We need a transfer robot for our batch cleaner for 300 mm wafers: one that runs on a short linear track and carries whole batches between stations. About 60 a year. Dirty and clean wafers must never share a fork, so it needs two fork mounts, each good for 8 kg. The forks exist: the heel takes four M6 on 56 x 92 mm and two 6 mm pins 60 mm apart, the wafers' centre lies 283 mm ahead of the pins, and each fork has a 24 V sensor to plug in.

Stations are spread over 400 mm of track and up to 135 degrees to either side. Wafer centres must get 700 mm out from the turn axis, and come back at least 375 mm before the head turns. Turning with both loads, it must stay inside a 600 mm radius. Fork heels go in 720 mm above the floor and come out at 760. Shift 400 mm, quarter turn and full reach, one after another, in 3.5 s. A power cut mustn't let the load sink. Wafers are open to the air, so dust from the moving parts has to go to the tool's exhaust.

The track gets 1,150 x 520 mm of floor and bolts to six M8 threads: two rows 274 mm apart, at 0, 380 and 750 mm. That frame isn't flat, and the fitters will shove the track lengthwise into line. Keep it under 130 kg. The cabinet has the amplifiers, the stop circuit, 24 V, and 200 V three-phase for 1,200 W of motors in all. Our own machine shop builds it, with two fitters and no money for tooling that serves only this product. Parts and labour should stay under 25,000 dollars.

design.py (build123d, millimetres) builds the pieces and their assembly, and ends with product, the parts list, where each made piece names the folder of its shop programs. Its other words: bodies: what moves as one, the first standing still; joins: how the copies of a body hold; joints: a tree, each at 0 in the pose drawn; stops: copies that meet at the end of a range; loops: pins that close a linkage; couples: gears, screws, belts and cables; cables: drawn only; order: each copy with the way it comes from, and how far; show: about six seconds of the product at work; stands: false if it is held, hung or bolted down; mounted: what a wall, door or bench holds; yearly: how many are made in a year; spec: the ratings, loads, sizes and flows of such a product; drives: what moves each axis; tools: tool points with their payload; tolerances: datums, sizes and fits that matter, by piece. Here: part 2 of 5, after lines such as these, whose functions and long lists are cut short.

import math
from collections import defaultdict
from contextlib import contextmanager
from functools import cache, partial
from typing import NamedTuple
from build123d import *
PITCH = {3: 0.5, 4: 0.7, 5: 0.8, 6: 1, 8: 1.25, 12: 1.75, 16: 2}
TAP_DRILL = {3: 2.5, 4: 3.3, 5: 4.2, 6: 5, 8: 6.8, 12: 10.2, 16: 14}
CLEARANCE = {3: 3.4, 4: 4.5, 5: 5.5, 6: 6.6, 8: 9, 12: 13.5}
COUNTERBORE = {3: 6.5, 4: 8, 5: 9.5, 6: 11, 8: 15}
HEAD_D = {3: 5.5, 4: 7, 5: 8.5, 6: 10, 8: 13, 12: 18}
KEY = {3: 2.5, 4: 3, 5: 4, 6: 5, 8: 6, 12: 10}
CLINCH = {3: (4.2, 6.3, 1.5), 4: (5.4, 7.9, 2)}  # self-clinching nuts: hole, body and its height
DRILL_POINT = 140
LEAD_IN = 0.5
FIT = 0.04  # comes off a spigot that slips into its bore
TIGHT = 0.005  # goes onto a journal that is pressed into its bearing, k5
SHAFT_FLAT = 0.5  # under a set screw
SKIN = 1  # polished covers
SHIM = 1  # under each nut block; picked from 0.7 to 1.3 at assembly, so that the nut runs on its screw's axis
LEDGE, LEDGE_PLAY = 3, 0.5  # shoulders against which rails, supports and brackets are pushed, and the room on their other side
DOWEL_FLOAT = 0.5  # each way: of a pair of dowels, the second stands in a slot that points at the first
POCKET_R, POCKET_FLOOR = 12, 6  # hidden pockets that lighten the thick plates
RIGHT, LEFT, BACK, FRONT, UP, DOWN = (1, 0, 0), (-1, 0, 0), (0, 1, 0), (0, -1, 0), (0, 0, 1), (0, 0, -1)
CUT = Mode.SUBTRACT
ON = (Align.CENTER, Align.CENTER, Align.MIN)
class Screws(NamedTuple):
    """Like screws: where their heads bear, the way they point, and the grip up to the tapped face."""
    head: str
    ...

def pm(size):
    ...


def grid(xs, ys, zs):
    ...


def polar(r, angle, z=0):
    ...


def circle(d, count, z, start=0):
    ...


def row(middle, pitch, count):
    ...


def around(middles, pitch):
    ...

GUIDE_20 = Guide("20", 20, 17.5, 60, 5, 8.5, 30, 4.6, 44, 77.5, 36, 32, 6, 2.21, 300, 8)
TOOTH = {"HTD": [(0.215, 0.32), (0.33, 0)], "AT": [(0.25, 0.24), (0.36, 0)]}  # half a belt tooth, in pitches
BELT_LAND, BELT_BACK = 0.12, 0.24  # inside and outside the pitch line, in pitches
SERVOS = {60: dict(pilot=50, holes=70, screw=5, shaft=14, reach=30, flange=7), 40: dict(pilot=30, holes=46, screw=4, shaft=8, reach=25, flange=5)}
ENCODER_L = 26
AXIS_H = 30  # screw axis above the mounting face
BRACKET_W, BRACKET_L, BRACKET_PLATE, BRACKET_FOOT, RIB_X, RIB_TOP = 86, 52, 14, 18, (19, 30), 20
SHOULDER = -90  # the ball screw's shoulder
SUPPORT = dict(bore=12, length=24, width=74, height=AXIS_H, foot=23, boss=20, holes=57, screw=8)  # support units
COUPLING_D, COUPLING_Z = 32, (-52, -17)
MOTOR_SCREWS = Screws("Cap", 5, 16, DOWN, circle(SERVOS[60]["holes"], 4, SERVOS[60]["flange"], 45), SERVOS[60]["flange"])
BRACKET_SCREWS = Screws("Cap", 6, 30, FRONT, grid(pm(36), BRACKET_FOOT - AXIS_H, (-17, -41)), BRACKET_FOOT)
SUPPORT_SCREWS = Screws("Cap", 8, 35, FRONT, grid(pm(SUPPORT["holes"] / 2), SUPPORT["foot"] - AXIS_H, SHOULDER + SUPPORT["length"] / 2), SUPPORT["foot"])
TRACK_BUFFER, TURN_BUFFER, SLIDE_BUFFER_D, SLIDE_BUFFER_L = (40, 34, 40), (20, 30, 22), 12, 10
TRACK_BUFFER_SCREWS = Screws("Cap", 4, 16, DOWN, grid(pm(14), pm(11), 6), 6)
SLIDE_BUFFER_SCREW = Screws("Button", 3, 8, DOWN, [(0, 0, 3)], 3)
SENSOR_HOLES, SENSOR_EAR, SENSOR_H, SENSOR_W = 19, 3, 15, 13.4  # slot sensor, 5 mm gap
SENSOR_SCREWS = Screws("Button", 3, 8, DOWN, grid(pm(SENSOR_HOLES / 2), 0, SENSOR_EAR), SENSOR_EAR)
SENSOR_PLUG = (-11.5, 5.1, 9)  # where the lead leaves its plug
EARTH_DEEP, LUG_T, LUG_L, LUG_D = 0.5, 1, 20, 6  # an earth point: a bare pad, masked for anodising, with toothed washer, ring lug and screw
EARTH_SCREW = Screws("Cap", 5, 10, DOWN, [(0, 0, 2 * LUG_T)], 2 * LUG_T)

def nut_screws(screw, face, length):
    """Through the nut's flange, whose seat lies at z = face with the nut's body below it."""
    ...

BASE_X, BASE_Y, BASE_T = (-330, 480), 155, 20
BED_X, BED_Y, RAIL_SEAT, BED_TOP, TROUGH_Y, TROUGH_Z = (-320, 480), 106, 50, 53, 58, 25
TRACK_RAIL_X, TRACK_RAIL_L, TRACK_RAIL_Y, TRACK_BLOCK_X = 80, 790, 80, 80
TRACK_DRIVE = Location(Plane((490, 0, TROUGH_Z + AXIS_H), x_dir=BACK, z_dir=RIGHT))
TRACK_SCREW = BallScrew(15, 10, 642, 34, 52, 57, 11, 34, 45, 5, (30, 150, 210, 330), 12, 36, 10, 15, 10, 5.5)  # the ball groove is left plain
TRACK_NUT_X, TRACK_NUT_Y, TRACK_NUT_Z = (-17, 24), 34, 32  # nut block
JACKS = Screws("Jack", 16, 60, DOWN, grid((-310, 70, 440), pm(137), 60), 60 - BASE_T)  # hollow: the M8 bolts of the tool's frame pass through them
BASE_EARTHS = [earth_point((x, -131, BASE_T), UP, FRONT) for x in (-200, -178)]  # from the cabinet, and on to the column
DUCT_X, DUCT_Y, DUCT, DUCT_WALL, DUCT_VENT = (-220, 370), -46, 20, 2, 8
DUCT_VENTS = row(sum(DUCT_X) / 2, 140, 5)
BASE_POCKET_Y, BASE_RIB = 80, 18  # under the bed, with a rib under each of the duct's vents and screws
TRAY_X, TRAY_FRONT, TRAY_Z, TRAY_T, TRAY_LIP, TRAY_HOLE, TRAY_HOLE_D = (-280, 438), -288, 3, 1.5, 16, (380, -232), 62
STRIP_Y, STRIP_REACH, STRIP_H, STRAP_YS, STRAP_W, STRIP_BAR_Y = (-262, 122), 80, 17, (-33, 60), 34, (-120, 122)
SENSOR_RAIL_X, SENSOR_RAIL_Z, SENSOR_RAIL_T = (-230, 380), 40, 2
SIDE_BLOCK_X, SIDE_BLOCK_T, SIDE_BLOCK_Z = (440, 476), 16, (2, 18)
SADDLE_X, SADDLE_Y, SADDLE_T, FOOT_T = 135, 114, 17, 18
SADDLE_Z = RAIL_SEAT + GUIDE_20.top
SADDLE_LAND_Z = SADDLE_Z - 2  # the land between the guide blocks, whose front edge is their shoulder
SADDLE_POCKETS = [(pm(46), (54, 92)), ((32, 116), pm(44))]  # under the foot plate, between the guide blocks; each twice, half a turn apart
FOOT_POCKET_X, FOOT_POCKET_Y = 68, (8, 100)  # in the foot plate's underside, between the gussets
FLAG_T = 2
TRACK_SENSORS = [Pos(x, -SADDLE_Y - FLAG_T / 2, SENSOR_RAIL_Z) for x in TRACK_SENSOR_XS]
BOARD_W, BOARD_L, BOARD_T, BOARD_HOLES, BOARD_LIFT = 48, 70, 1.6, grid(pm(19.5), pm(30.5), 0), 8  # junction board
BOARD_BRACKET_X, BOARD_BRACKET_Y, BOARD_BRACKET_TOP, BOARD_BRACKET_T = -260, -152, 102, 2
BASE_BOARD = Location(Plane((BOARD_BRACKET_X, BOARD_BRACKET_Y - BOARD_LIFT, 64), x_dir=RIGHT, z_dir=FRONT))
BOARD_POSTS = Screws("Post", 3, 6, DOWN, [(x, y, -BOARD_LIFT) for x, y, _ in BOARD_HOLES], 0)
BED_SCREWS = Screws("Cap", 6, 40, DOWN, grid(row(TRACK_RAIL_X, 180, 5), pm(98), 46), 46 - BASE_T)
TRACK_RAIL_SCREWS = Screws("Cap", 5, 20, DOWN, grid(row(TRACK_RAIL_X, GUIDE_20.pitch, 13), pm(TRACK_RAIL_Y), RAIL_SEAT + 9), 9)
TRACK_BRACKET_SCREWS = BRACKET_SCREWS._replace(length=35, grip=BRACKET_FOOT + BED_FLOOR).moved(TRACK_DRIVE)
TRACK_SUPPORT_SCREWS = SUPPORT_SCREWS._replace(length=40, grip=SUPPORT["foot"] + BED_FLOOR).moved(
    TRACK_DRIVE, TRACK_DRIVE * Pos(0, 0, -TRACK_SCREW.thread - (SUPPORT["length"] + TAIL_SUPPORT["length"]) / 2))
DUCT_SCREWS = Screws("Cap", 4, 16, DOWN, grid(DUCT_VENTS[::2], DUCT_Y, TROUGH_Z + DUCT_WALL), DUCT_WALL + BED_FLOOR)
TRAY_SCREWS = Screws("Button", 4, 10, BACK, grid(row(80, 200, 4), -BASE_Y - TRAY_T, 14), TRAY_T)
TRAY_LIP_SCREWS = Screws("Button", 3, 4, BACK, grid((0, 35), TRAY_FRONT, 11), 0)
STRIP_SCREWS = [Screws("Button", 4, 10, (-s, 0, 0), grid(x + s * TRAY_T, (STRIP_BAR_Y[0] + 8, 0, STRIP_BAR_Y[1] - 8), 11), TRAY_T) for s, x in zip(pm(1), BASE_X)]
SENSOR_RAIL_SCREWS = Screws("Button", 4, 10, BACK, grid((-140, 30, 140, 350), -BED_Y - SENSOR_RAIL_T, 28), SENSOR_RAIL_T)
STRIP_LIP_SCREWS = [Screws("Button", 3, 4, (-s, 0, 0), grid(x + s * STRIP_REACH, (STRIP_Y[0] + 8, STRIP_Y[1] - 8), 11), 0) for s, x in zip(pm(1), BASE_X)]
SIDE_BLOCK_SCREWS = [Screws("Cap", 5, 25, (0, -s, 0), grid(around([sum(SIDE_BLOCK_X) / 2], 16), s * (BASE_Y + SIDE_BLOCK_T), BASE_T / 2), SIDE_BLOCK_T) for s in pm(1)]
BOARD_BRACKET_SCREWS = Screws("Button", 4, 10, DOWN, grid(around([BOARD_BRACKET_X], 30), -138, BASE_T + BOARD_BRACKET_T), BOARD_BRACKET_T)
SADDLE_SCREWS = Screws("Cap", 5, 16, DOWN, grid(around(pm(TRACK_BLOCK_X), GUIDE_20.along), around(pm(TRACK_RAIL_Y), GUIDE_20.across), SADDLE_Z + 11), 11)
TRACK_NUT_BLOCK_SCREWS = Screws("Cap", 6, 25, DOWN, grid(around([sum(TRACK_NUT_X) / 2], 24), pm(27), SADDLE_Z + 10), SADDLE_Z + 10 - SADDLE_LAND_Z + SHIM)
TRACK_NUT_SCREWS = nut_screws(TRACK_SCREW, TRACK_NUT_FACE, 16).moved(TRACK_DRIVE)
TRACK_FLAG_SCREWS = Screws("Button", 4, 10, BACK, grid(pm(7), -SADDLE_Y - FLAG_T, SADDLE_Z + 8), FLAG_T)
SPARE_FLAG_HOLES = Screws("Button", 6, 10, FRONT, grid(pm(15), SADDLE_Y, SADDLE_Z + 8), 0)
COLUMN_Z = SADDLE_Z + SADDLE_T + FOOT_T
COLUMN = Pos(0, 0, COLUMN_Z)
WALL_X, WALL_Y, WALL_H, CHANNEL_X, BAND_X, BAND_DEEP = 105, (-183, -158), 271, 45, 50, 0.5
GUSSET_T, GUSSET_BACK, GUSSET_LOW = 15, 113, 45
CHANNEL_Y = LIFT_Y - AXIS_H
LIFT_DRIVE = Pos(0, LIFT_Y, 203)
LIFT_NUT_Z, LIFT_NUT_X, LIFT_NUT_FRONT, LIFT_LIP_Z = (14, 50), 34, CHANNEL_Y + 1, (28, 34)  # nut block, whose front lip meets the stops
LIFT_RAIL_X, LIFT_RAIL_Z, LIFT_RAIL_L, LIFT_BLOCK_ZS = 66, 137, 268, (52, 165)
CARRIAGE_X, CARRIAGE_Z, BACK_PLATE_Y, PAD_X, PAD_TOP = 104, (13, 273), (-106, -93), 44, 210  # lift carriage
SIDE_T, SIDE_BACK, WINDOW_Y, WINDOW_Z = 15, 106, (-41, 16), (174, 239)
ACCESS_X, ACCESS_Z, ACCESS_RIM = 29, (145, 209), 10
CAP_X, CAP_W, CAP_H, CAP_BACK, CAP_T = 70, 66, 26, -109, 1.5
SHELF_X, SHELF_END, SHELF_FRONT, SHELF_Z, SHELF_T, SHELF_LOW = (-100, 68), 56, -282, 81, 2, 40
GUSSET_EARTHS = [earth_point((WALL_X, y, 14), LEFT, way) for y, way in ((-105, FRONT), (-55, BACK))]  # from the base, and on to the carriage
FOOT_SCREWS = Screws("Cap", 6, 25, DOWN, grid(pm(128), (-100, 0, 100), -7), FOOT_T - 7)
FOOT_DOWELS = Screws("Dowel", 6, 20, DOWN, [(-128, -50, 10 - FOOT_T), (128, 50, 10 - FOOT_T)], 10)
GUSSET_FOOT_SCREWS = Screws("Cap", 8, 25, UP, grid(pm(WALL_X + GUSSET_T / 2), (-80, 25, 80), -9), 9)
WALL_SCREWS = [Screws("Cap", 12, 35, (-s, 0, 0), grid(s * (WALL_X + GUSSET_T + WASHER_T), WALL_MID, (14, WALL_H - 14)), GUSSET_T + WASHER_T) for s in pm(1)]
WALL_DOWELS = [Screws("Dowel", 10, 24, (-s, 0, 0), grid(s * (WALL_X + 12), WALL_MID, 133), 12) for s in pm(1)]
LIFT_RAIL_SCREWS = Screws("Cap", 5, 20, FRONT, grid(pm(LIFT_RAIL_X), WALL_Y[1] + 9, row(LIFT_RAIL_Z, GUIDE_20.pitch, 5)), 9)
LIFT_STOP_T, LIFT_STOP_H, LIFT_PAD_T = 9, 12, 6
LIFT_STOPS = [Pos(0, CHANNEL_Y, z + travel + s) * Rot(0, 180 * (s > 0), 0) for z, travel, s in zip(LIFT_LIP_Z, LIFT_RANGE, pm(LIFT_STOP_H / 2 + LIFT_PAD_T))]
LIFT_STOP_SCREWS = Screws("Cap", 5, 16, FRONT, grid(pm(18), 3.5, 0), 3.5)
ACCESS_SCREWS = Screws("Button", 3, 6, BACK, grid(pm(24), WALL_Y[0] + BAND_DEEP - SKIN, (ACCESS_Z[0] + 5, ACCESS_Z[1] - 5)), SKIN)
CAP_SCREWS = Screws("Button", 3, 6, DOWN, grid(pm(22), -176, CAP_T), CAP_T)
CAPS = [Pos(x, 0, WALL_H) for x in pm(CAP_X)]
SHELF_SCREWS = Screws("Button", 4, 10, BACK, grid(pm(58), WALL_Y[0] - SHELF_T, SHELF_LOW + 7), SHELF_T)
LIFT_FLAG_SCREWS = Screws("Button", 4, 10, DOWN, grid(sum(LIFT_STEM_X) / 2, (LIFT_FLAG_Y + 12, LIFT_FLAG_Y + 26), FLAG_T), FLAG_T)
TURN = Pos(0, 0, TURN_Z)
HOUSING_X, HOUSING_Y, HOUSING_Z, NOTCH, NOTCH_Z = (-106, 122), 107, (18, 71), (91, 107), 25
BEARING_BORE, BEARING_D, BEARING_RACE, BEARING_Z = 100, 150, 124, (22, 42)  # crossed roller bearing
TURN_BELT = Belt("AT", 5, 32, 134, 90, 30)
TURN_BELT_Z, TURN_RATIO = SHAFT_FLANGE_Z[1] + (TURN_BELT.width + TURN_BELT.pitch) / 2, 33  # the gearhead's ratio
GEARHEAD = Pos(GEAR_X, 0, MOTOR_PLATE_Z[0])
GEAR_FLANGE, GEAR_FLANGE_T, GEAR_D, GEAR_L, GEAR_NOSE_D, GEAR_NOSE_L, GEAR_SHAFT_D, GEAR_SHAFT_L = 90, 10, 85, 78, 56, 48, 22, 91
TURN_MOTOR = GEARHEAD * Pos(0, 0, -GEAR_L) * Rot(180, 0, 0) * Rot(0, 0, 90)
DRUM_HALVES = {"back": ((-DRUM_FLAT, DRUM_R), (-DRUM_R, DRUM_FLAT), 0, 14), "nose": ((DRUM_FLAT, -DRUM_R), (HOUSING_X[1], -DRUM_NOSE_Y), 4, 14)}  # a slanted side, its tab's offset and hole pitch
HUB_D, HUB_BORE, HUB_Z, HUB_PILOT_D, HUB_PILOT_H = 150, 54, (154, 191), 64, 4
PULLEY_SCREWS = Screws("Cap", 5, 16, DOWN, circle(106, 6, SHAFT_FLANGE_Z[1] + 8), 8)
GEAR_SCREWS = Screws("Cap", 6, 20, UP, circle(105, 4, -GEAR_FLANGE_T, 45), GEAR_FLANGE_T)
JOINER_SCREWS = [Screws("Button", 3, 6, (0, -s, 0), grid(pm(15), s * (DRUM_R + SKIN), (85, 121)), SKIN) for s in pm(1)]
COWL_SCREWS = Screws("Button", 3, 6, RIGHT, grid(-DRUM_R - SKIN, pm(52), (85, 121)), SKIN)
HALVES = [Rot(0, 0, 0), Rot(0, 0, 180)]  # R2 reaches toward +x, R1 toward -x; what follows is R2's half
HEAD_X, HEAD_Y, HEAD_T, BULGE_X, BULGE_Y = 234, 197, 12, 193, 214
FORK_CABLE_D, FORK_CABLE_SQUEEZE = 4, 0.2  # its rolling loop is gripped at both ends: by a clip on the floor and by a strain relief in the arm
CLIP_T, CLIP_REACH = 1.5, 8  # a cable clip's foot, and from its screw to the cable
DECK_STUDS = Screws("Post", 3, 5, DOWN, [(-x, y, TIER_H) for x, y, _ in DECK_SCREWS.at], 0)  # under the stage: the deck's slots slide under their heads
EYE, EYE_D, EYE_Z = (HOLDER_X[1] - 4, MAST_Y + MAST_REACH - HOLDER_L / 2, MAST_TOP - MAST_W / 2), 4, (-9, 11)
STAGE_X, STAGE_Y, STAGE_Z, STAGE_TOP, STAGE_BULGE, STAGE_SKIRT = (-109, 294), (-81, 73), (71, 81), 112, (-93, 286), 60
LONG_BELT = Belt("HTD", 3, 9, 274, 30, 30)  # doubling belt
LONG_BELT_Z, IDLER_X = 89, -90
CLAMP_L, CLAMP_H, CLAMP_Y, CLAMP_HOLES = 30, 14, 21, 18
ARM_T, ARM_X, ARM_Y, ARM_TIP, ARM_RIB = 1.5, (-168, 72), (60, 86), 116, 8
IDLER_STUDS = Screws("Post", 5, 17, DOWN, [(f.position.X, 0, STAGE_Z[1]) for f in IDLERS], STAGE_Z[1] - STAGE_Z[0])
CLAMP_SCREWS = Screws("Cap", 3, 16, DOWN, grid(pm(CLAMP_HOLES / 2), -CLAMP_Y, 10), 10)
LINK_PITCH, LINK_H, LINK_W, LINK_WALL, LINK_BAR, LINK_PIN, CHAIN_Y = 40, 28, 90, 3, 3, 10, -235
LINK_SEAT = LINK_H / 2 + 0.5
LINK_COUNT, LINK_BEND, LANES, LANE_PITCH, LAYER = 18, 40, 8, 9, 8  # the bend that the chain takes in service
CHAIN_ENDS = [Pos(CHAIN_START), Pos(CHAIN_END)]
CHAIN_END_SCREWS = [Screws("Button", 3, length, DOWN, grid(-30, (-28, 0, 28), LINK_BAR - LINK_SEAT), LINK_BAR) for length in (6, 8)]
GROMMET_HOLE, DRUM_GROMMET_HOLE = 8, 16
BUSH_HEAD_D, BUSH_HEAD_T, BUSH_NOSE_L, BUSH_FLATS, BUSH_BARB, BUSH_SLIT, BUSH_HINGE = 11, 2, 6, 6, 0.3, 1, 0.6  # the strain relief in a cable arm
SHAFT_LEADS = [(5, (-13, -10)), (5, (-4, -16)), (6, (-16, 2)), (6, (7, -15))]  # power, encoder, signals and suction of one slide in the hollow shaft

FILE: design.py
EARTH_D = 4  # the earth lead, in the middle of them
# No two kinds of plug mate: length, width and height of the cabinet's plug, what a line plug adds to its lead's diameter, poles, rating, colour
PLUG_KINDS = {"Power": ((36, 9, 16), (6, 6), 4, "250 V 12 A", "white"), "Encoder": ((32, 9, 12), (9, 3), 6, "shielded, 30 V 1 A", "black"),
              "Brake": ((24, 8, 8), (4, 4), 2, "50 V 3 A", "white"), "Signal": ((36, 9, 20), None, 10, "50 V 1 A", "black")}
WINDOW_PITCH = 10
TIE_EYE, FLAT_BUNDLE, HEAD_BUNDLE, PAIR = 1.5, (LANES * LANE_PITCH + 1, 2 * LAYER), (5 * WINDOW_PITCH, 2 * LAYER + 2), (20, LAYER + 1)
TIE_POST_H, INSERT_SQUEEZE = 18, 3
WINDOW_TIE = Pos(-CARRIAGE_X - TIE_POST_H, sum(WINDOW_Y) / 2, WINDOW_Z[0] - 6) * Rot(0, -90, 0)
SHELF_TIES = [Pos(x, CHAIN_Y, COLUMN_Z + SHELF_Z) * Rot(0, 0, 180) for x in (-94, 8)]
TRAY_TIES = [Pos(x, CHAIN_Y, TRAY_Z + TRAY_T) * Rot(0, 0, 180) for x in (-20, -150)]
# The motors' ties also hold their leads, which are drawn beside them
TURN_MOTOR_TIES, TRACK_MOTOR_TIES = ([motor * Pos(0, 0, z) * Rot(0, 90, 0) * Rot(90, 0, 0) * Pos(0, 0, -31.2) for z in zs] for motor, zs in ((TURN * TURN_MOTOR, (31, 69.5)), (TRACK_DRIVE, (25, 45))))
HOUSING_TIES = [Location(Plane((x, HOUSING_Y, 9), x_dir=LEFT, z_dir=BACK)) for x in (68, -68)]


def tie_screw(wide):
    return Screws("Button", 3, 5, DOWN, [(0, wide / 2 + 5, TIE_EYE)], TIE_EYE)


TIE_POST = Screws("Post", 3, 6, DOWN, [(*tie_screw(HEAD_BUNDLE[0]).at[0][:2], -TIE_POST_H)], 0).moved(WINDOW_TIE)
TRAY_NUTS, SHELF_NUTS = ([screws.moved(end), tie_screw(FLAT_BUNDLE[0]).moved(*ties)] for screws, end, ties in zip(CHAIN_END_SCREWS, CHAIN_ENDS, (TRAY_TIES, SHELF_TIES)))
DRUM_NUTS = {half: [p.side("x", s) for p in JOINER_SCREWS] + [COWL_SCREWS] * (s < 0) for half, s in zip(DRUM_HALVES, pm(1))}


# ---------------------------------------------------------------- features
def block(x, y, z, mode=Mode.ADD):
    with Locations((sum(x) / 2, sum(y) / 2, sum(z) / 2)):
        Box(abs(x[1] - x[0]), abs(y[1] - y[0]), abs(z[1] - z[0]), mode=mode)


def rod(d, z, plane=Plane.XY, at=(0, 0), mode=Mode.ADD):
    with Locations(plane * Pos(*at, min(z))):
        Cylinder(d / 2, abs(z[1] - z[0]), align=ON, mode=mode)


def slab(u, v, w, radius, plane=Plane.XY, mode=CUT):
    """A pocket, window or pad with round corners."""
    with BuildSketch(plane.offset(min(w)), mode=Mode.PRIVATE) as outline:
        with Locations((sum(u) / 2, sum(v) / 2)):
            RectangleRounded(abs(u[1] - u[0]), abs(v[1] - v[0]), radius)
    extrude(outline.sketch, abs(w[1] - w[0]), dir=plane.z_dir, mode=mode)


def slot(a, b, width, w, plane=Plane.XY):
    with BuildSketch(plane.offset(min(w)), mode=Mode.PRIVATE) as outline:
        SlotCenterPoint(((a[0] + b[0]) / 2, (a[1] + b[1]) / 2), b, width)
    extrude(outline.sketch, abs(w[1] - w[0]), dir=plane.z_dir, mode=CUT)


def prism(points, w, plane=Plane.XY, mode=Mode.ADD):
    """An outline drawn out from w[0] to w[1]; a third number in a point is that corner's radius."""
    with BuildSketch(plane.offset(min(w)), mode=Mode.PRIVATE) as outline:
        Polygon(*[p[:2] for p in points], align=None)
        for u, v, radius in [p for p in points if len(p) == 3]:
            fillet(outline.vertices().sort_by_distance((u, v, 0))[0], radius)
    extrude(outline.sketch, abs(w[1] - w[0]), dir=plane.z_dir, mode=mode)


def folded(line, t, w, plane=Plane.XY):
    """Sheet of thickness t on the left of a line, with an inside radius of t at each bend."""
    points = [Vector(p) for p in line]
    lefts = [Vector(UP).cross(b - a).normalized() for a, b in zip(points, points[1:])]
    mitres = [lefts[0], *((a + b) / (1 + a.dot(b)) for a, b in zip(lefts, lefts[1:])), lefts[-1]]
    radii = [(), *((2 * t, t) if a.cross(b).Z > 0 else (t, 2 * t) for a, b in zip(lefts, lefts[1:])), ()]
    near = [(p.X, p.Y, *r[:1]) for p, r in zip(points, radii)]
    far = [((p + m * t).X, (p + m * t).Y, *r[1:]) for p, m, r in zip(points, mitres, radii)]
    prism(near + far[::-1], w, plane)


def turned(profile, mode=Mode.ADD):
    """A body of revolution about z from (diameter, z) points."""
    with BuildSketch(Plane.XZ, mode=Mode.PRIVATE) as half:
        Polygon(*[(d / 2, z) for d, z in profile], align=None)
    revolve(half.sketch, Axis.Z, mode=mode)


def bore(d, z, plane=Plane.XY, at=(0, 0)):
    """A fitted bore with a lead-in at z[0]."""
    rod(d, z, plane, at, CUT)
    with Locations(plane * Pos(*at, z[0]) * Rot(180 * (z[1] < z[0]), 0, 0)):
        Cone(d / 2 + LEAD_IN, d / 2, LEAD_IN, align=ON, mode=CUT)


def holes(places, d, depth, point=False):
    with Locations(*places):
        Cylinder(d / 2, depth, align=ON, mode=CUT)
        if point:
            with Locations((0, 0, depth)):
                Cone(d / 2, 0, d / 2 / math.tan(math.radians(DRILL_POINT / 2)), align=ON, mode=CUT)


def clearance(*patterns, sunk=0):
    for p in patterns:
        holes(p.places(), CLEARANCE[p.d], p.grip)
        if sunk:
            holes(p.places(-sunk), COUNTERBORE[p.d], sunk)


def tapped(*patterns, through=0):
    for p in patterns:
        depth = through or math.ceil(p.length - p.grip + 2 * PITCH[p.d])
        holes(p.places(p.grip), p.d, depth)
        if not through:
            holes(p.places(p.grip), TAP_DRILL[p.d], depth + 2 * PITCH[p.d], point=True)


def clinch_holes(t, *patterns):
    for p in patterns:
        holes(p.places(p.grip), CLINCH[p.d][0], t)


def reamed(p, through=0, above=False):
    """The hole for a dowel's end beyond the joint face, or for the end that stands above it."""
    places = p._replace(way=tuple(-Vector(p.way))).places(-p.grip) if above else p.places(p.grip)
    depth = through or (p.grip if above else p.length - p.grip) + 1
    holes(places, p.d, depth)
    if not through:
        holes(places, p.d - 0.2, depth + 0.5, point=True)


def hole_and_slot(p, through=0):
    """For the standing ends of two dowels: a reamed hole at the first and a milled slot at the second."""
    reamed(p._replace(at=p.at[:1]), through, above=True)
    first, second = (place.position for place in p.places(p.grip))
    mouth = Plane(second, x_dir=second - first, z_dir=-Vector(p.way))
    slot((-DOWEL_FLOAT, 0), (DOWEL_FLOAT, 0), p.d, (0, through or p.grip + 1), mouth)


def earth_pad(*points, through=0):
    for point in points:
        slab((-8, LUG_L + 2), pm(8), (0, EARTH_DEEP), 6.5, Plane(point))
        tapped(EARTH_SCREW.moved(point), through=through)


ZX = Plane((0, 0, 0), x_dir=UP, z_dir=BACK)  # u = z, v = x, w = y
YZ = Plane.YZ  # u = y, v = z, w = x


# ---------------------------------------------------------------- bought parts
@cache
def make_screw(head, d, length):
    with BuildPart() as screw:
        shank = [(0, -length), (0.77 * d, -length), (d, 0.12 * d - length), (d, 0)]
        if head == "Cap":  # ISO 4762
            high, key = d, KEY[d]
            turned(shank + [(HEAD_D[d], 0), (HEAD_D[d], 0.9 * d), (0.9 * HEAD_D[d], d), (0, d)])
        else:  # ISO 7380
            high, key = 0.55 * d, KEY[d] - 0.5
            turned(shank + [(1.9 * d, 0), (1.9 * d, 0.08 * d), (1.6 * d, 0.3 * d), (0.85 * d, high), (0, high)])
        with BuildSketch(Plane.XY.offset(high)):
            RegularPolygon(key / 2, 6, major_radius=False)
        extrude(amount=-0.55 * high, mode=CUT)
    return screw.part


def make_pin(d, length):
    with BuildPart() as pin:
        Cylinder(d / 2, length, align=ON)
        chamfer(pin.edges().filter_by(GeomType.CIRCLE), d / 10)
    return pin.part


def make_set_screw(d, length):
    with BuildPart() as screw:
        rod(d, (-length, 0))
        with BuildSketch():
            RegularPolygon(d / 4, 6, major_radius=False)
        extrude(amount=-length / 2, mode=CUT)
    return screw.part


def make_ring(inside, outside, high):
    with BuildPart() as ring:
        Cylinder(outside / 2, high, align=ON)
        Hole(inside / 2)
    return ring.part


def make_buffer(wide, high, long, screws, way=0):
    """Urethane on a steel plate, standing on z = 0; 'way' lets a ball screw through."""
    with BuildPart() as buffer:
        slab(pm(wide / 2), pm(high / 2), (0, long), 2, mode=Mode.ADD)
        if way:
            Hole(way / 2)
        clearance(screws, sunk=long)
    return buffer.part


def make_slide_buffer():
    with BuildPart() as buffer:
        rod(SLIDE_BUFFER_D, (0, SLIDE_BUFFER_L))
        clearance(SLIDE_BUFFER_SCREW, sunk=SLIDE_BUFFER_L)
    return buffer.part


def make_lift_pad():
    with BuildPart() as pad:
        block(pm(LIFT_NUT_X), (0, LIFT_STOP_T), (LIFT_STOP_H / 2, LIFT_STOP_H / 2 + LIFT_PAD_T))
    return pad.part


def make_lug():
    with BuildPart() as lug:
        rod(9, (0, LUG_T))
        block((0, LUG_L / 2 + 1), pm(LUG_D / 2 - 0.5), (0, LUG_T))
        rod(LUG_D, (LUG_L / 2, LUG_L), YZ, (0, LUG_D / 2 - 0.2))
        Hole(5.3 / 2)
    return lug.part


def make_deck_stud():
    d, neck = DECK_STUDS.d, SKIN + 0.2
    with BuildPart() as stud:
        turned([(0, -DECK_STUDS.length), (d, -DECK_STUDS.length), (d, 0), (d + 1, 0), (d + 1, neck), (2 * d, neck), (2 * d, neck + 2), (0, neck + 2)])
        with BuildSketch(Plane.XY.offset(neck + 2)):
            RegularPolygon(1, 6, major_radius=False)
        extrude(amount=-1.5, mode=CUT)
    return stud.part


def make_clinch_nut(d):
    shank, body, high = CLINCH[d]
    with BuildPart() as nut:
        turned([(d, -0.9), (shank, -0.9), (shank, 0), (body, 0), (body, high), (d, high)])
    return nut.part


def make_hexagon(flats, high, thread=0, shank=0, deep=0):
    """Nut, hexagon bolt or standoff: a shank below z = 0 and a tapped hole from the top."""
    with BuildPart() as part:
        with BuildSketch():
            RegularPolygon(flats / 2, 6, major_radius=False)
        extrude(amount=high)
        turned([(0, 0), (flats, 0), (1.16 * flats, 0.05 * flats), (1.16 * flats, high - 0.05 * flats), (flats, high), (0, high)], Mode.INTERSECT)
        if shank:
            rod(thread, (-shank, 0))
        if deep:
            rod(thread, (high - deep, high), mode=CUT)
    return part.part


def make_levelling_bolt():
    with BuildPart() as bolt:
        add(make_hexagon(24, 10, JACKS.d, JACKS.length))
        Hole(CLEARANCE[8] / 2)
    return bolt.part


def rail_section(guide, play):
    w, waist, h = guide.width / 2 + play, 0.38 * guide.width + play, guide.height
    half = [(w, -play), (w, 0.45 * h), (waist, 0.58 * h), (waist, 0.68 * h), (w, 0.8 * h), (w, 0.95 * h + play), (w - 0.05 * h, h + play)]
    return half + [(-y, z) for y, z in half[::-1]]


def make_rail(guide, length, count):
    with BuildPart() as rail:
        prism(rail_section(guide, 0), pm(length / 2), YZ)
        with Locations((0, 0, guide.height)), GridLocations(guide.pitch, 1, count, 1):
            CounterBoreHole(CLEARANCE[guide.screw] / 2 + 0.05, HEAD_D[guide.screw] / 2 + 0.3, guide.sink)
    return rail.part


def block_holes(guide):
    return Screws("Cap", guide.screw, guide.deep, DOWN, grid(pm(guide.along / 2), pm(guide.across / 2), guide.top), 0)


def make_guide_block(guide):
    with BuildPart() as carriage:
        block(pm(0.33 * guide.block_l), pm(guide.block_w / 2), (guide.gap, guide.top))
        block(pm(guide.block_l / 2), pm(guide.block_w / 2 - 0.6), (guide.gap, guide.top - 1))  # end caps and wipers
        prism(rail_section(guide, 0.05), pm(guide.block_l), YZ, CUT)
        if guide.nipple:
            for d, share in ((0.9, 0.4), (0.5, 0.7), (0.7, 1)):  # grease nipple
                rod(d * guide.nipple, (guide.block_l / 2 + (share - 0.4) * guide.nipple, guide.block_l / 2 + share * guide.nipple), YZ, (0, guide.top - 6))
        holes(block_holes(guide).places(), guide.screw, guide.deep)
    return carriage.part


def make_ball_screw(screw, flat=False):
    """Shoulder at z = 0, the thread below it, journal and drive end above."""
    top, low = screw.journal_l + screw.drive_l, -screw.thread
    tail = [(screw.tail + TIGHT, low), (screw.tail + TIGHT, low - 12), (0, low - 12)] if screw.tail else [(0, low)]
    with BuildPart() as shaft:
        turned([(0, top), (screw.drive - 1, top), (screw.drive, top - 0.5), (screw.drive, screw.journal_l), (screw.journal, screw.journal_l), (screw.journal, 0),
                (screw.d, 0), (screw.d, low + 0.8), (screw.d - 1.6, low), *tail])
        if flat:
            block((screw.drive / 2 - SHAFT_FLAT, screw.drive), pm(screw.drive), (screw.journal_l + 5, top), CUT)
    return shaft.part


def make_ball_nut(screw):
    with BuildPart() as nut:
        rod(screw.flange_d, (0, screw.flange_t))
        block(pm(screw.flange_d), pm(screw.flats / 2), (0, screw.flange_t), Mode.INTERSECT)
        turned([(0, 0), (screw.nut_d - FIT, 0), (screw.nut_d - FIT, screw.flange_t - screw.nut_l + 1), (screw.nut_d - 2, screw.flange_t - screw.nut_l), (0, screw.flange_t - screw.nut_l)])
        clearance(nut_screws(screw, 0, 0), sunk=screw.sunk)
        Hole(screw.d / 2 + 0.05)
    return nut.part


def race(size, play):
    """The turning rings of a support unit, with the ball rows as ridges."""
    d, long = 1.45 * size["bore"] + 2 * play, size["length"]
    rows = (0.3 * long, 0.7 * long) if long > 20 else (0.5 * long,)
    return [(d, 0), *[p for z in rows for p in ((d, z - 2.5), (d + 5, z - 1), (d + 5, z + 1), (d, z + 2.5))], (d, long)]


def buffer_holes(size):
    return [TRACK_BUFFER_SCREWS.moved(Pos(0, 0, size["length"]))] * (size["screw"] == SUPPORT["screw"])


def make_support(size):
    with BuildPart() as housing:
        block(pm(size["width"] / 2), (-size["height"], size["foot"] - size["height"]), (0, size["length"]))
        block(pm(size["boss"]), (-size["height"], size["boss"]), (0, size["length"]))
        clearance(Screws("Cap", size["screw"], 0, FRONT, grid(pm(size["holes"] / 2), size["foot"] - size["height"], size["length"] / 2), size["foot"]))
        turned([(0, 0), *race(size, 0.04), (0, size["length"])], CUT)
        tapped(*buffer_holes(size), through=size["length"])
    return housing.part


def make_support_rings(size):
    with BuildPart() as rings:
        turned([(size["bore"], 0), *race(size, 0), (size["bore"], size["length"])])
    return rings.part


def make_lock_nut(size):
    with BuildPart() as nut:
        rod(1.4 * size["bore"], (0, 1))
        slab(pm(0.8 * size["bore"]), pm(0.8 * size["bore"]), (1, 0.65 * size["bore"]), 0.3 * size["bore"], mode=Mode.ADD)
        Hole(size["bore"] / 2)
    return nut.part


def rotor_outline(frame, length, play):
    shaft, end = SERVOS[frame]["shaft"] + 2 * play, length - ENCODER_L
    core, disc = 0.5 * frame + 2 * play, 0.55 * frame + 2 * play
    return [(shaft, 12 - play), (core, 12 - play), (core, end - 10 + play), (shaft, end - 10 + play), (shaft, end + 8 - play), (disc, end + 8 - play), (disc, end + 10 + play), (0, end + 10 + play)]

def make_servo_case(frame, length):
    size, half, end = SERVOS[frame], frame / 2, length - ENCODER_L
    waist = lambda h, c: [(sx * x, sy * y) for sx, sy, flip in ((1, 1, 1), (-1, 1, -1), (-1, -1, 1), (1, -1, -1)) for x, y in [(h, c), (c + 2, c + 2), (c, h)][::flip]]
    with BuildPart() as case:
        slab(pm(half), pm(half), (0, size["flange"]), 3, mode=Mode.ADD)
        rod(size["pilot"] - FIT, (-3, 0))
        prism(waist(half, 0.3 * frame - 1), (size["flange"], end - 1))
        prism(waist(half - 1, 0.3 * frame - 1.5), (end - 1, end))  # seam of the encoder cover
        prism(waist(half, 0.3 * frame - 1), (end, length - 2))
        prism(waist(half - 2, 0.3 * frame - 2), (length - 2, length))
        for x, y, _ in grid(pm(0.2 * frame), pm(0.42 * frame), 0):  # the encoder cover's screws
            rod(0.12 * frame, (length - 3, length), at=(x, y), mode=CUT)
            rod(0.085 * frame, (length - 3, length - 0.5), at=(x, y))
        for z in motor_outlets(length):
            block((-half - 5, -half), pm(7), (z - 7, z + 7))
        clearance(Screws("Cap", size["screw"], 0, DOWN, circle(size["holes"], 4, size["flange"], 45), size["flange"]))
        turned([(0, -3), (size["shaft"] + 0.08, -3), *rotor_outline(frame, length, 0.04)], CUT)
    return case.part


def motor_outlets(length):
    """Heights of the power and the encoder lead."""
    return length - ENCODER_L - 8, length - ENCODER_L / 2


def make_servo_rotor(frame, length, flat=False):
    size = SERVOS[frame]
    with BuildPart() as rotor:
        turned([(0, -size["reach"]), (size["shaft"] - 1, -size["reach"]), (size["shaft"], 0.5 - size["reach"]), *rotor_outline(frame, length, 0)])
        if flat:
            block((size["shaft"] / 2 - SHAFT_FLAT, size["shaft"]), pm(size["shaft"]), (-size["reach"], -5), CUT)
    return rotor.part


def make_coupling():
    low, high = COUPLING_Z
    middle = (low + high) / 2
    with BuildPart() as coupling:
        rod(COUPLING_D, COUPLING_Z)
        for z in pm(4):  # the gaps at the disc packs
            turned([(COUPLING_D - 8, middle + z - 1), (COUPLING_D, middle + z - 1), (COUPLING_D, middle + z + 1), (COUPLING_D - 8, middle + z + 1)], CUT)
        rod(TRACK_SCREW.drive, (low, middle), mode=CUT)
        rod(SERVOS[60]["shaft"], (middle, high), mode=CUT)
        for z in ((low, middle - 5), (middle + 5, high)):  # clamping slits
            block((0, COUPLING_D), pm(0.6), z, CUT)
    return coupling.part


def gear_rooms(play):
    """Outlines of the gearhead's output (carrier and shaft) and input (sun and clamp hub)."""
    p = 2 * play
    return ([(0, -34 - play), (58 + p, -34 - play), (58 + p, -6 + play), (34 + p, -6 + play), (34 + p, GEAR_NOSE_L - 6 + play), (GEAR_SHAFT_D + p, GEAR_NOSE_L - 6 + play)],
            [(0, -35 + play), (16 + p, -35 + play), (16 + p, -44 + play), (30 + p, -44 + play), (30 + p, 6 - GEAR_L - play)])


def make_gearhead_case():
    with BuildPart() as case:
        slab(pm(GEAR_FLANGE / 2), pm(GEAR_FLANGE / 2), (-GEAR_FLANGE_T, 0), 6, mode=Mode.ADD)
        turned([(0, GEAR_NOSE_L), (GEAR_NOSE_D - 2, GEAR_NOSE_L), (GEAR_NOSE_D - FIT, GEAR_NOSE_L - 1), (GEAR_NOSE_D - FIT, 0), (GEAR_D - 3, 0), (GEAR_D - 3, -44), (GEAR_D, -44), (GEAR_D, -52), (0, -52)])
        rod(60, (-GEAR_L, -52))
        slab(pm(30), pm(30), (-GEAR_L, GEAR_ADAPTER_T - GEAR_L), 4, mode=Mode.ADD)
        rod(7, (28, 31), YZ, (0, 16 - GEAR_L), CUT)  # the plug over the clamp hub's screw
        clearance(GEAR_SCREWS)
        output, sun = gear_rooms(0.04)
        turned([*output, (GEAR_SHAFT_D + 0.08, GEAR_NOSE_L), (0, GEAR_NOSE_L)], CUT)
        turned([*sun, (20, 6 - GEAR_L - 0.04), (20, 3 - GEAR_L), (SERVOS[60]["pilot"], 3 - GEAR_L), (SERVOS[60]["pilot"], -GEAR_L), (0, -GEAR_L)], CUT)
        rod(18, (-36, -33), mode=CUT)
        holes(GEAR_MOTOR_SCREWS.places(MOTOR_SCREWS.grip), MOTOR_SCREWS.d, GEAR_ADAPTER_T)
    return case.part


GEAR_MOTOR_SCREWS = MOTOR_SCREWS.moved(GEARHEAD.inverse() * TURN_MOTOR)
GEAR_ADAPTER_T, SUN_D, SUN_TOP = 10, 14, -14
KEY_W, KEY_Z, KEY_TOP = 6, (58, 86), 13.5  # DIN 6885 key in the gearhead's shaft


def make_gearhead_output():
    with BuildPart() as output:
        turned([*gear_rooms(0)[0], (GEAR_SHAFT_D, GEAR_SHAFT_L - 1), (GEAR_SHAFT_D - 2, GEAR_SHAFT_L), (0, GEAR_SHAFT_L)])
        block((0, KEY_TOP), pm(KEY_W / 2), KEY_Z)
        rod(SUN_D + 0.2, (-40, SUN_TOP + 0.5), mode=CUT)
    return output.part


def make_gearhead_input():
    with BuildPart() as sun:
        turned([*gear_rooms(0)[1], (0, 6 - GEAR_L)])
        rod(SUN_D, (-40, SUN_TOP))
        rod(SERVOS[60]["shaft"], (-GEAR_L, SERVOS[60]["reach"] + 1 - GEAR_L), mode=CUT)
        block((0, 20), pm(0.6), (-GEAR_L, 20 - GEAR_L), CUT)
    return sun.part


def make_pulley(belt, teeth, bore_d, hub=None, set_screw=0, flanged=True, keyed=False, dish=None):
    """A pulley, its belt centred on z = 0 and a groove on x; hub: (diameter, length) below."""
    tip, rim = teeth * belt.pitch / math.tau - BELT_LAND * belt.pitch - 0.02, (belt.width + belt.pitch) / 2
    face = rim - 0.3 * belt.pitch * flanged
    groove = [(s * (u + 0.04), depth and depth + 0.04) for s in pm(1) for u, depth in TOOTH[belt.profile][::s]]
    with BuildPart() as pulley:
        prism([polar(tip - depth * belt.pitch, 360 * (k + u) / teeth)[:2] for k in range(teeth) for u, depth in groove], pm(face))
        for z in [(face, rim), (-rim, -face)] * flanged:
            rod(2 * tip + 1.2 * belt.pitch, z)
        if hub:
            rod(hub[0], (-rim - hub[1], -rim))
        Hole(bore_d / 2)
        if keyed:
            block((0, KEY_TOP + 0.3), pm(KEY_W / 2), pm(40), CUT)
        if set_screw:
            rod(set_screw, (0, hub[0]), ZX, (-rim - hub[1] / 2, 0), CUT)
        if dish:
            rod(dish, (PULLEY_SCREWS.grip - rim, rim), mode=CUT)
            bore(bore_d, (-rim, rim))
            clearance(PULLEY_SCREWS.moved(BIG_PULLEY.inverse()))
    return pulley.part


BIG_PULLEY = Pos(0, 0, TURN_BELT_Z) * Rot(0, 0, TURN_BELT.phases[0])


def make_belt(belt):
    """In place round its pulleys, the first at the origin and the second on x."""
    (r1, r2), c, a = belt.radii, belt.centres, belt.slant
    run, wrap = c * math.cos(a), r2 * (math.pi - 2 * a)

    def point(s, h):
        if s < run:
            return (r1 + h) * math.sin(a) + s * math.cos(a), (r1 + h) * math.cos(a) - s * math.sin(a)
        if s < run + wrap:
            t = math.pi / 2 - a - (s - run) / r2
            return c + (r2 + h) * math.cos(t), (r2 + h) * math.sin(t)
        s -= run + wrap
        if s < run:
            return c + (r2 + h) * math.sin(a) - s * math.cos(a), -(r2 + h) * math.cos(a) - s * math.sin(a)
        t = a - math.pi / 2 - (s - run) / r1
        return (r1 + h) * math.cos(t), (r1 + h) * math.sin(t)

    tooth = [(s * u, depth) for s in pm(1) for u, depth in TOOTH[belt.profile][::s]]
    inside = [point((k + 0.5 + u) * belt.pitch, (0.012 - BELT_LAND - depth) * belt.pitch) for k in range(belt.teeth) for u, depth in tooth]
    back = BELT_BACK * belt.pitch
    p, q = point(0, back), point(run, back)
    with BuildPart() as loop:
        with BuildLine() as outside:
            Line(p, q)
            ThreePointArc(q, (c + r2 + back, 0), (q[0], -q[1]))
            Line((q[0], -q[1]), (p[0], -p[1]))
            ThreePointArc((p[0], -p[1]), (-r1 - back, 0), p)
        extrude(Pos(0, 0, -belt.width / 2) * Face(outside.wire(), [Wire.make_polygon(inside)]), belt.width, dir=UP)
    return loop.part


IDLER_BORE = 16


def idler_outline(play):
    d = IDLER_BORE + 2 * play
    return [(d, -6), (d, -3), (d + 4, -1.5), (d + 4, 1.5), (d, 3), (d, 6)]


def make_idler():
    with BuildPart() as wheel:
        add(make_pulley(LONG_BELT, LONG_BELT.first, IDLER_BORE + 0.08))
        turned([(0, -6), *idler_outline(0.04), (0, 6)], CUT)
    return wheel.part


def make_idler_stud():
    seat = STAGE_Z[1] - LONG_BELT_Z
    with BuildPart() as stud:
        turned([(0, seat - IDLER_STUDS.length), (IDLER_STUDS.d, seat - IDLER_STUDS.length), (IDLER_STUDS.d, seat), (12, seat), (12, -6), *idler_outline(0), (0, 6)])
        with BuildSketch(Plane.XY.offset(6)):
            RegularPolygon(2, 6, major_radius=False)
        extrude(amount=-4, mode=CUT)
    return stud.part


def make_belt_clamp():
    """Grips the belt's run at -y, edge on."""
    line = -LONG_BELT.radii[0]
    with BuildPart() as clamp:
        block(pm(CLAMP_L / 2), (-CLAMP_Y - 5, line + 5), (0, CLAMP_H))
        block(pm(CLAMP_L), (line - BELT_BACK * LONG_BELT.pitch, line + (BELT_LAND + 0.31) * LONG_BELT.pitch), (3, CLAMP_H), CUT)  # the slot's teeth, which mesh with the belt, are left out
        clearance(CLAMP_SCREWS, sunk=CLAMP_H)
    return clamp.part


def make_bearing_ring(inner):
    z0, z1 = 0, BEARING_Z[1] - BEARING_Z[0]
    d = BEARING_RACE + (-0.06 if inner else 0.06)
    rim, edge = (BEARING_BORE, BEARING_BORE + 1.2) if inner else (BEARING_D, BEARING_D - 1.2)
    with BuildPart() as ring:
        turned([(rim, z0 + 0.6), (edge, z0), (d - 5 * inner + 1, z0), (d - 5 * inner + 1, 4), (d - 2, 4.5), (d + 9, z1 / 2), (d - 2, z1 - 4.5), (d - 5 * inner + 1, z1 - 4), (d - 5 * inner + 1, z1), (edge, z1), (rim, z1 - 0.6)])
    return ring.part


def make_slot_sensor():
    with BuildPart() as sensor:
        slab(pm(SENSOR_HOLES / 2 + 3.2), pm(3.5), (0, SENSOR_EAR), 3, mode=Mode.ADD)
        block(pm(3.5), pm(SENSOR_W / 2), (0, SENSOR_H))
        block(pm(4), pm(2.5), (6, SENSOR_H), CUT)
        block((SENSOR_PLUG[0], 0), around([SENSOR_PLUG[1]], 3.2), around([SENSOR_PLUG[2]], 8))  # its socket and the lead's plug, mated
        clearance(SENSOR_SCREWS)
    return sensor.part


def make_unit(pattern, long, wide, high):
    """A small boxed unit with two screw ears: amplifier or socket."""
    with BuildPart() as unit:
        slab(pm(long / 2 + 6.6), pm(3.5), (0, pattern.grip), 2, mode=Mode.ADD)
        slab(pm(long / 2), pm(wide / 2), (0, high), 1, mode=Mode.ADD)
        clearance(pattern)
    return unit.part


def make_beam_head():
    with BuildPart() as head:
        turned([(0, EYE_Z[0]), (EYE_D - FIT, EYE_Z[0]), (EYE_D - FIT, EYE_Z[1] - 0.5), (EYE_D - 1, EYE_Z[1]), (0, EYE_Z[1])])
    return head.part


def make_clip(inside, high):
    with BuildPart() as clip:
        slab((-4, CLIP_REACH + 1), pm(4), (0, CLIP_T), 1, mode=Mode.ADD)
        rod(2 * high, pm(2.5), Plane.XZ, (CLIP_REACH, high))
        rod(inside, pm(3), Plane.XZ, (CLIP_REACH, high), CUT)
        Hole(CLEARANCE[3] / 2)
    return clip.part


def make_strain_relief():
    """Two halves on a film hinge: the hole in the arm holds them shut on the cable, and their barbs stand behind the sheet."""
    inside, hole, head = FORK_CABLE_D - FORK_CABLE_SQUEEZE, GROMMET_HOLE, ARM_T + BUSH_HEAD_T
    with BuildPart() as bush:  # the tooth that bites the cable's jacket is left out
        turned([(inside, -BUSH_NOSE_L), (hole - 1, -BUSH_NOSE_L), (hole + 2 * BUSH_BARB, 0), (hole, 0), (hole, ARM_T), (BUSH_HEAD_D, ARM_T), (BUSH_HEAD_D, head), (inside, head)])
        block((-BUSH_HEAD_D, BUSH_HEAD_D / 2 - BUSH_HINGE), pm(BUSH_SLIT / 2), (-BUSH_NOSE_L, head), CUT)
        for s in pm(1):
            block((s * BUSH_FLATS / 2, s * hole), pm(hole), (-BUSH_NOSE_L, 0), CUT)
    return bush.part


def make_grommet(hole, inside, t, lip, high):
    with BuildPart() as grommet:
        turned([(inside, -high), (hole + 1, -high), (lip, 0), (hole, 0), (hole, t), (lip, t), (hole + 1, t + high), (inside, t + high)])
    return grommet.part


def make_cable_insert():
    """Grips the head's leads above their twisting length, and closes the shaft against the suction."""
    with BuildPart() as insert:  # the slits through which the leads are laid in are left out
        rod(HUB_PILOT_D + INSERT_SQUEEZE, (HUB_PILOT_H, HEAD_T))
        Hole(EARTH_D / 2)
        for half in HALVES:
            for d, at in SHAFT_LEADS:
                rod(d, (0, HEAD_T), Plane(half), at, CUT)
    return insert.part


def make_tie(wide, high, eye=False):
    """A cable tie on the floor z = 0, round a bundle that runs along x."""
    with BuildPart() as tie:
        slab(pm(wide / 2 + 1), (0, high + 2), pm(2.2), min(wide, high) / 4 + 1, YZ, Mode.ADD)
        block(pm(3.5), (2 - wide / 2, 9 - wide / 2), (high, high + 7))
        if eye:
            slab(pm(3.5), (wide / 2 - 5, wide / 2 + 8.5), (0, TIE_EYE), 2, mode=Mode.ADD)
            clearance(tie_screw(wide))
        slab(pm(wide / 2), (1, high + 1), pm(4), min(wide, high) / 4, YZ)
    return tie.part


def make_plug(kind):
    (long, wide, high), _, poles, *_ = PLUG_KINDS[kind]
    with BuildPart() as plug:
        prism([(0, 0), (0, 8), (0.3 * long, high), (0.8 * long, high), (0.8 * long, 0)], pm(wide / 2), Plane.XZ)
        prism([(1 - wide / 2, 1), (wide / 2 - 1, 2), (wide / 2 - 1, high - 2), (1 - wide / 2, high - 1)], (0.8 * long, long), YZ)  # keyed nose
        holes([Location(Plane((long, y, z), z_dir=LEFT)) for y in pm(1.5) for z in row(high / 2, (high - 4) / (poles / 2), poles // 2)], 1.6, 4)
    return plug.part


def make_line_plug(kind, d):
    """Plug and socket on a lead along z."""
    x, y = ((d + more) / 2 for more in PLUG_KINDS[kind][1])
    with BuildPart() as pair:  # the mated halves are one solid, without their contacts
        slab(pm(x), pm(y), (-16, 2), 1, mode=Mode.ADD)
        slab(pm(x - 0.8), pm(y - 0.8), (2, 16), 0.6, mode=Mode.ADD)
        block(pm(1.5), (y - 1, y + 1), (-5, 8))  # latch and key
        Hole(d / 2 + 0.1)
    return pair.part


def make_duct_plug(port):
    with BuildPart() as plug:
        block(pm(DUCT / 2), pm(DUCT / 2), (0, 4))
        block(pm(DUCT / 2 - DUCT_WALL + 0.02), pm(DUCT / 2 - DUCT_WALL + 0.02), (-10, 0))  # its gripping ribs are drawn as a plain shank
        if port:
            rod(13, (4, 14))
            Hole(3)
    return plug.part


def link_end(x, inner, toward):
    """One end of a chain link's side plates: round about the pin at x, the inner with pins and the outer with bores."""
    half = LINK_W / 2
    for s in pm(1):
        y = (s * (half - 2 * LINK_WALL - 0.3), s * (half - LINK_WALL - 0.3)) if inner else (s * (half - LINK_WALL), s * half)
        rod(LINK_H, y, ZX, (0, x))
        block((x, x + toward * 15), y, pm(LINK_H / 2))
        block((x + toward * 8, x + toward * LINK_PITCH / 2), (s * (half - 2 * LINK_WALL - 0.3), s * half), pm(LINK_H / 2))
        rod(LINK_H + 0.8, (s * (half - LINK_WALL - 0.3), s * half) if inner else (s * (half - 3 * LINK_WALL), s * (half - LINK_WALL)), ZX, (0, x), CUT)
        if inner:
            rod(LINK_PIN - 0.2, (y[1], s * (half - 0.3)), ZX, (0, x))
        else:
            rod(LINK_PIN, y, ZX, (0, x), CUT)


def make_chain_link():
    with BuildPart() as link:
        link_end(0, True, 1)
        link_end(LINK_PITCH, False, -1)
        for s in pm(1):
            block((LINK_PITCH / 2 - 8, LINK_PITCH / 2 + 8), pm(LINK_W / 2 - 2 * LINK_WALL), (s * (LINK_H / 2 - LINK_BAR), s * LINK_H / 2))
    return link.part


def make_chain_end(inner):
    with BuildPart() as end:
        link_end(0, inner, -1)
        for s in pm(1):
            prism([(-LINK_H / 2, -20), (LINK_H / 2, -20), (0, -42), (-LINK_H / 2, -42)], (s * (LINK_W / 2 - 2 * LINK_WALL), s * LINK_W / 2), ZX)
        block((-42, -17), pm(LINK_W / 2), (-LINK_SEAT, LINK_BAR - LINK_SEAT))
        for y in row(0, LANE_PITCH, LANES + 1) if not inner else []:  # strain relief comb
            block((-56, -42), around([y], 4), (-LINK_SEAT, 1 - LINK_SEAT))
        clearance(CHAIN_END_SCREWS[0])
    return end.part


# ---------------------------------------------------------------- track
def make_base_plate():
    with BuildPart() as plate:
        slab(BASE_X, pm(BASE_Y), (0, BASE_T), 2, mode=Mode.ADD)
        for left, right in zip(DUCT_VENTS, DUCT_VENTS[1:]):
            slab((left + BASE_RIB / 2, right - BASE_RIB / 2), pm(BASE_POCKET_Y), (POCKET_FLOOR, BASE_T), POCKET_R)
        tapped(BED_SCREWS, TRACK_BRACKET_SCREWS, TRACK_SUPPORT_SCREWS, JACKS, through=BASE_T)
        tapped(DUCT_SCREWS, BOARD_BRACKET_SCREWS, TRAY_SCREWS, *STRIP_SCREWS, *SIDE_BLOCK_SCREWS)
        earth_pad(*BASE_EARTHS)
    return plate.part


def make_track_bed():
    shoulder, step = TRACK_RAIL_Y + GUIDE_20.width / 2, TRACK_DRIVE.position.X + SHOULDER + SUPPORT["length"]
    half = [(BED_Y, BASE_T), (BED_Y, BED_TOP), (shoulder, BED_TOP), (shoulder, RAIL_SEAT), (TROUGH_Y, RAIL_SEAT), (TROUGH_Y, TROUGH_Z)]
    with BuildPart() as bed:
        prism(half + [(-y, z) for y, z in half[::-1]], BED_X, YZ)
        prism([(BED_X[0], TROUGH_Y), (BED_X[0], SUPPORT["width"] / 2), (step, SUPPORT["width"] / 2), (step + 10, BRACKET_W / 2, 8.5), (BED_X[1], BRACKET_W / 2), (BED_X[1], TROUGH_Y)],
              (TROUGH_Z, TROUGH_Z + LEDGE))  # one ledge lines up both supports and the motor bracket
        clearance(BED_SCREWS, sunk=BED_TOP)
        clearance(TRACK_BRACKET_SCREWS, TRACK_SUPPORT_SCREWS, DUCT_SCREWS)
        tapped(TRACK_RAIL_SCREWS, SENSOR_RAIL_SCREWS)
    return bed.part


def make_suction_duct():
    with BuildPart() as duct:
        block(DUCT_X, (DUCT_Y - DUCT / 2, DUCT_Y + DUCT / 2), (TROUGH_Z, TROUGH_Z + DUCT))
        block(DUCT_X, (DUCT_Y - DUCT / 2 + DUCT_WALL, DUCT_Y + DUCT / 2 - DUCT_WALL), (TROUGH_Z + DUCT_WALL, TROUGH_Z + DUCT - DUCT_WALL), CUT)
        holes([Pos(x, DUCT_Y, TROUGH_Z + DUCT - DUCT_WALL) for x in DUCT_VENTS], DUCT_VENT, DUCT_WALL)
        clearance(DUCT_SCREWS)
    return duct.part


def make_motor_bracket():
    radius = 8.5
    root = BRACKET_PLATE + radius + 1
    with BuildPart() as bracket:
        block(pm(RIB_X[1]), pm(AXIS_H), (-root, 0))
        for s in pm(1):
            block((s * RIB_X[0], s * BRACKET_W / 2), (-AXIS_H, BRACKET_FOOT - AXIS_H), (-BRACKET_L, 0))
            prism([(RIB_TOP, -root), (BRACKET_FOOT - AXIS_H, -root), (BRACKET_FOOT - AXIS_H, -BRACKET_L)], (s * RIB_X[0], s * RIB_X[1]), YZ)
        slab(pm(RIB_X[0]), (-2 * BRACKET_L, -BRACKET_PLATE), pm(AXIS_H), radius, Plane.XZ)
        bore(SERVOS[60]["pilot"], (0, -4))
        rod(COUPLING_D + 4, (-BRACKET_L, 0), mode=CUT)
        clearance(BRACKET_SCREWS)
        tapped(MOTOR_SCREWS)
    return bracket.part


def make_track_nut_block():
    with BuildPart() as part:
        block(TRACK_NUT_X, pm(TRACK_NUT_Y), (TRACK_NUT_Z, SADDLE_LAND_Z - SHIM))
        bore(TRACK_SCREW.nut_d, TRACK_NUT_X[::-1], YZ, (0, TRACK_DRIVE.position.Z))
        tapped(TRACK_NUT_SCREWS, TRACK_NUT_BLOCK_SCREWS)
    return part.part


def make_track_shim():
    with BuildPart() as shim:
        slab(TRACK_NUT_X, pm(TRACK_NUT_Y), (SADDLE_LAND_Z - SHIM, SADDLE_LAND_Z), 1, mode=Mode.ADD)
        clearance(TRACK_NUT_BLOCK_SCREWS)
    return shim.part


def make_saddle():
    shoulder = TRACK_RAIL_Y - GUIDE_20.block_w / 2
    with BuildPart() as plate:
        slab(pm(SADDLE_X), pm(SADDLE_Y), (SADDLE_Z, SADDLE_Z + SADDLE_T), 1, mode=Mode.ADD)
        block(pm(SADDLE_X), (-shoulder, shoulder - LEDGE_PLAY), (SADDLE_LAND_Z, SADDLE_Z))
        for half in HALVES:
            for x, y in SADDLE_POCKETS:
                slab(x, y, (SADDLE_Z + POCKET_FLOOR, SADDLE_Z + SADDLE_T), POCKET_R, Plane(half))
        clearance(SADDLE_SCREWS, TRACK_NUT_BLOCK_SCREWS, sunk=SADDLE_T)
        tapped(FOOT_SCREWS.moved(COLUMN), through=SADDLE_T)
        tapped(TRACK_FLAG_SCREWS, SPARE_FLAG_HOLES)
        reamed(FOOT_DOWELS.moved(COLUMN))
    return plate.part


def make_track_flag():
    low, neck, top = SENSOR_RAIL_Z + 8, 63, SADDLE_Z + 14
    with BuildPart() as flag:
        prism([(low, -4), (low, 4), (neck, 4, 1), (neck, 12), (top, 12), (top, -12), (neck, -12), (neck, -4, 1)], (-SADDLE_Y - FLAG_T, -SADDLE_Y), ZX)
        clearance(TRACK_FLAG_SCREWS)
    return flag.part


def make_sensor_rail():
    with BuildPart() as rail:
        folded([(-BED_Y, BASE_T + 2), (-BED_Y, SENSOR_RAIL_Z), (-124, SENSOR_RAIL_Z)], SENSOR_RAIL_T, SENSOR_RAIL_X, YZ)
        clearance(SENSOR_RAIL_SCREWS)
        clinch_holes(SENSOR_RAIL_T, SENSOR_SCREWS.moved(*TRACK_SENSORS))
    return rail.part


def make_chain_tray():
    with BuildPart() as tray:
        folded([(TRAY_FRONT, TRAY_LIP), (TRAY_FRONT, TRAY_Z), (-BASE_Y, TRAY_Z), (-BASE_Y, BASE_T)], TRAY_T, TRAY_X, YZ)
        rod(TRAY_HOLE_D, (0, BASE_T), at=TRAY_HOLE, mode=CUT)
        clearance(TRAY_SCREWS)
        clinch_holes(TRAY_T, *TRAY_NUTS, TRAY_LIP_SCREWS)
    return tray.part


def make_end_strip(end):
    """The guard strip beyond one end of the base (0: left, 1: right), on two straps."""
    s, x = pm(1)[end], BASE_X[end]
    line = [(STRIP_H, x), (0, x), (0, x + s * STRIP_REACH), (STRIP_H, x + s * STRIP_REACH)]
    edges = [STRIP_Y[0] - 10, *around(STRAP_YS, STRAP_W), STRIP_Y[1] + 10]
    with BuildPart() as strip:
        folded(line[::-s], TRAY_T, STRIP_Y, ZX)
        for y in zip(edges[::2], edges[1::2]):
            slab((x + s * 9, x + s * (STRIP_REACH - 18)), y, (0, STRIP_H), 3)
        block((x - s * 10, x + s * 15), (edges[0], STRIP_BAR_Y[0]), (0, STRIP_H), CUT)
        clearance(STRIP_SCREWS[end])
        clinch_holes(TRAY_T, STRIP_LIP_SCREWS[end])
    return strip.part


def make_side_block():
    with BuildPart() as part:
        block(SIDE_BLOCK_X, (BASE_Y, BASE_Y + SIDE_BLOCK_T), SIDE_BLOCK_Z)
        clearance(SIDE_BLOCK_SCREWS[1])
    return part.part

def make_board_bracket():
    with BuildPart() as bracket:
        folded([(BOARD_BRACKET_Y, BOARD_BRACKET_TOP), (BOARD_BRACKET_Y, BASE_T), (-130, BASE_T)], BOARD_BRACKET_T, around([BOARD_BRACKET_X], BOARD_W + 2), YZ)
        clearance(BOARD_BRACKET_SCREWS)
        clinch_holes(BOARD_BRACKET_T, BOARD_POSTS.moved(BASE_BOARD))
    return bracket.part


def make_junction_board():
    with BuildPart() as board:
        block(pm(BOARD_W / 2), pm(BOARD_L / 2), (0, BOARD_T))
        holes([Pos(p) for p in BOARD_HOLES], 3.2, BOARD_T)
    return board.part


# ---------------------------------------------------------------- column and lift
def make_foot_plate():
    with BuildPart() as plate:
        slab(pm(SADDLE_X), pm(SADDLE_Y), (-FOOT_T, 0), 1, mode=Mode.ADD)
        for half in HALVES:
            slab(pm(FOOT_POCKET_X), FOOT_POCKET_Y, (-FOOT_T, -POCKET_FLOOR), POCKET_R, Plane(half))
        clearance(FOOT_SCREWS, GUSSET_FOOT_SCREWS, sunk=FOOT_T)
        hole_and_slot(FOOT_DOWELS)
        tapped(LIFT_FLAG_SCREWS)
    return plate.part


def make_gusset():
    with BuildPart() as gusset:
        prism([(WALL_Y[0], 0), (GUSSET_BACK, 0), (GUSSET_BACK, GUSSET_LOW), (WALL_Y[1], WALL_H), (WALL_Y[0], WALL_H)], (WALL_X, WALL_X + GUSSET_T), YZ)
        clearance(WALL_SCREWS[1])
        reamed(WALL_DOWELS[1], through=GUSSET_T, above=True)
        tapped(GUSSET_FOOT_SCREWS.side("x", 1))
        earth_pad(*GUSSET_EARTHS)  # used on the left gusset
    return gusset.part


def make_column_wall():
    web, low = CHANNEL_Y - WALL_Y[0], LIFT_DRIVE.position.Z + SHOULDER
    high, near, far = low + SUPPORT["length"], SUPPORT["width"] / 2, BRACKET_W / 2
    with BuildPart() as wall:
        block(pm(WALL_X), WALL_Y, (0, WALL_H))
        block(pm(LIFT_RAIL_X - GUIDE_20.width / 2), (WALL_Y[1], WALL_Y[1] + LEDGE), (0, WALL_H))
        prism([(0, -CHANNEL_X), (WALL_H, -CHANNEL_X), (WALL_H, far), (high + 10, far, 8.5), (high, near), (low, near), (low - 10, far, 8.5), (0, far)],
              (CHANNEL_Y, 0), ZX, CUT)  # the channel's right wall lines up the support and the motor bracket
        block(pm(BAND_X), (WALL_Y[0], WALL_Y[0] + BAND_DEEP), (0, WALL_H), CUT)
        slab((ACCESS_Z[0] + ACCESS_RIM, ACCESS_Z[1] - ACCESS_RIM), pm(ACCESS_X - ACCESS_RIM), WALL_Y, 6.5, ZX)
        tapped(BRACKET_SCREWS.moved(LIFT_DRIVE), SUPPORT_SCREWS.moved(LIFT_DRIVE), LIFT_STOP_SCREWS.moved(*LIFT_STOPS), through=web)
        tapped(*WALL_SCREWS, LIFT_RAIL_SCREWS, ACCESS_SCREWS, SHELF_SCREWS, CAP_SCREWS.moved(*CAPS))
        for dowel in WALL_DOWELS:
            reamed(dowel)
    return wall.part


def make_access_cover():
    with BuildPart() as cover:
        slab(ACCESS_Z, pm(ACCESS_X), (WALL_Y[0] + BAND_DEEP - SKIN, WALL_Y[0] + BAND_DEEP), 1, ZX, Mode.ADD)
        clearance(ACCESS_SCREWS)
    return cover.part


def make_rail_cap():
    half, bend = CAP_W / 2, 2 * CAP_T
    with BuildPart() as cap:
        folded([(WALL_Y[0] + 1, 0), (WALL_Y[1], 0), (WALL_Y[1], CAP_H - CAP_T), (CAP_BACK, CAP_H - CAP_T)], CAP_T, pm(half - bend), YZ)
        folded([(3, -half), (CAP_H, -half), (CAP_H, half), (3, half)], CAP_T, (WALL_Y[1] + bend, CAP_BACK), ZX)
        clearance(CAP_SCREWS)
    return cap.part
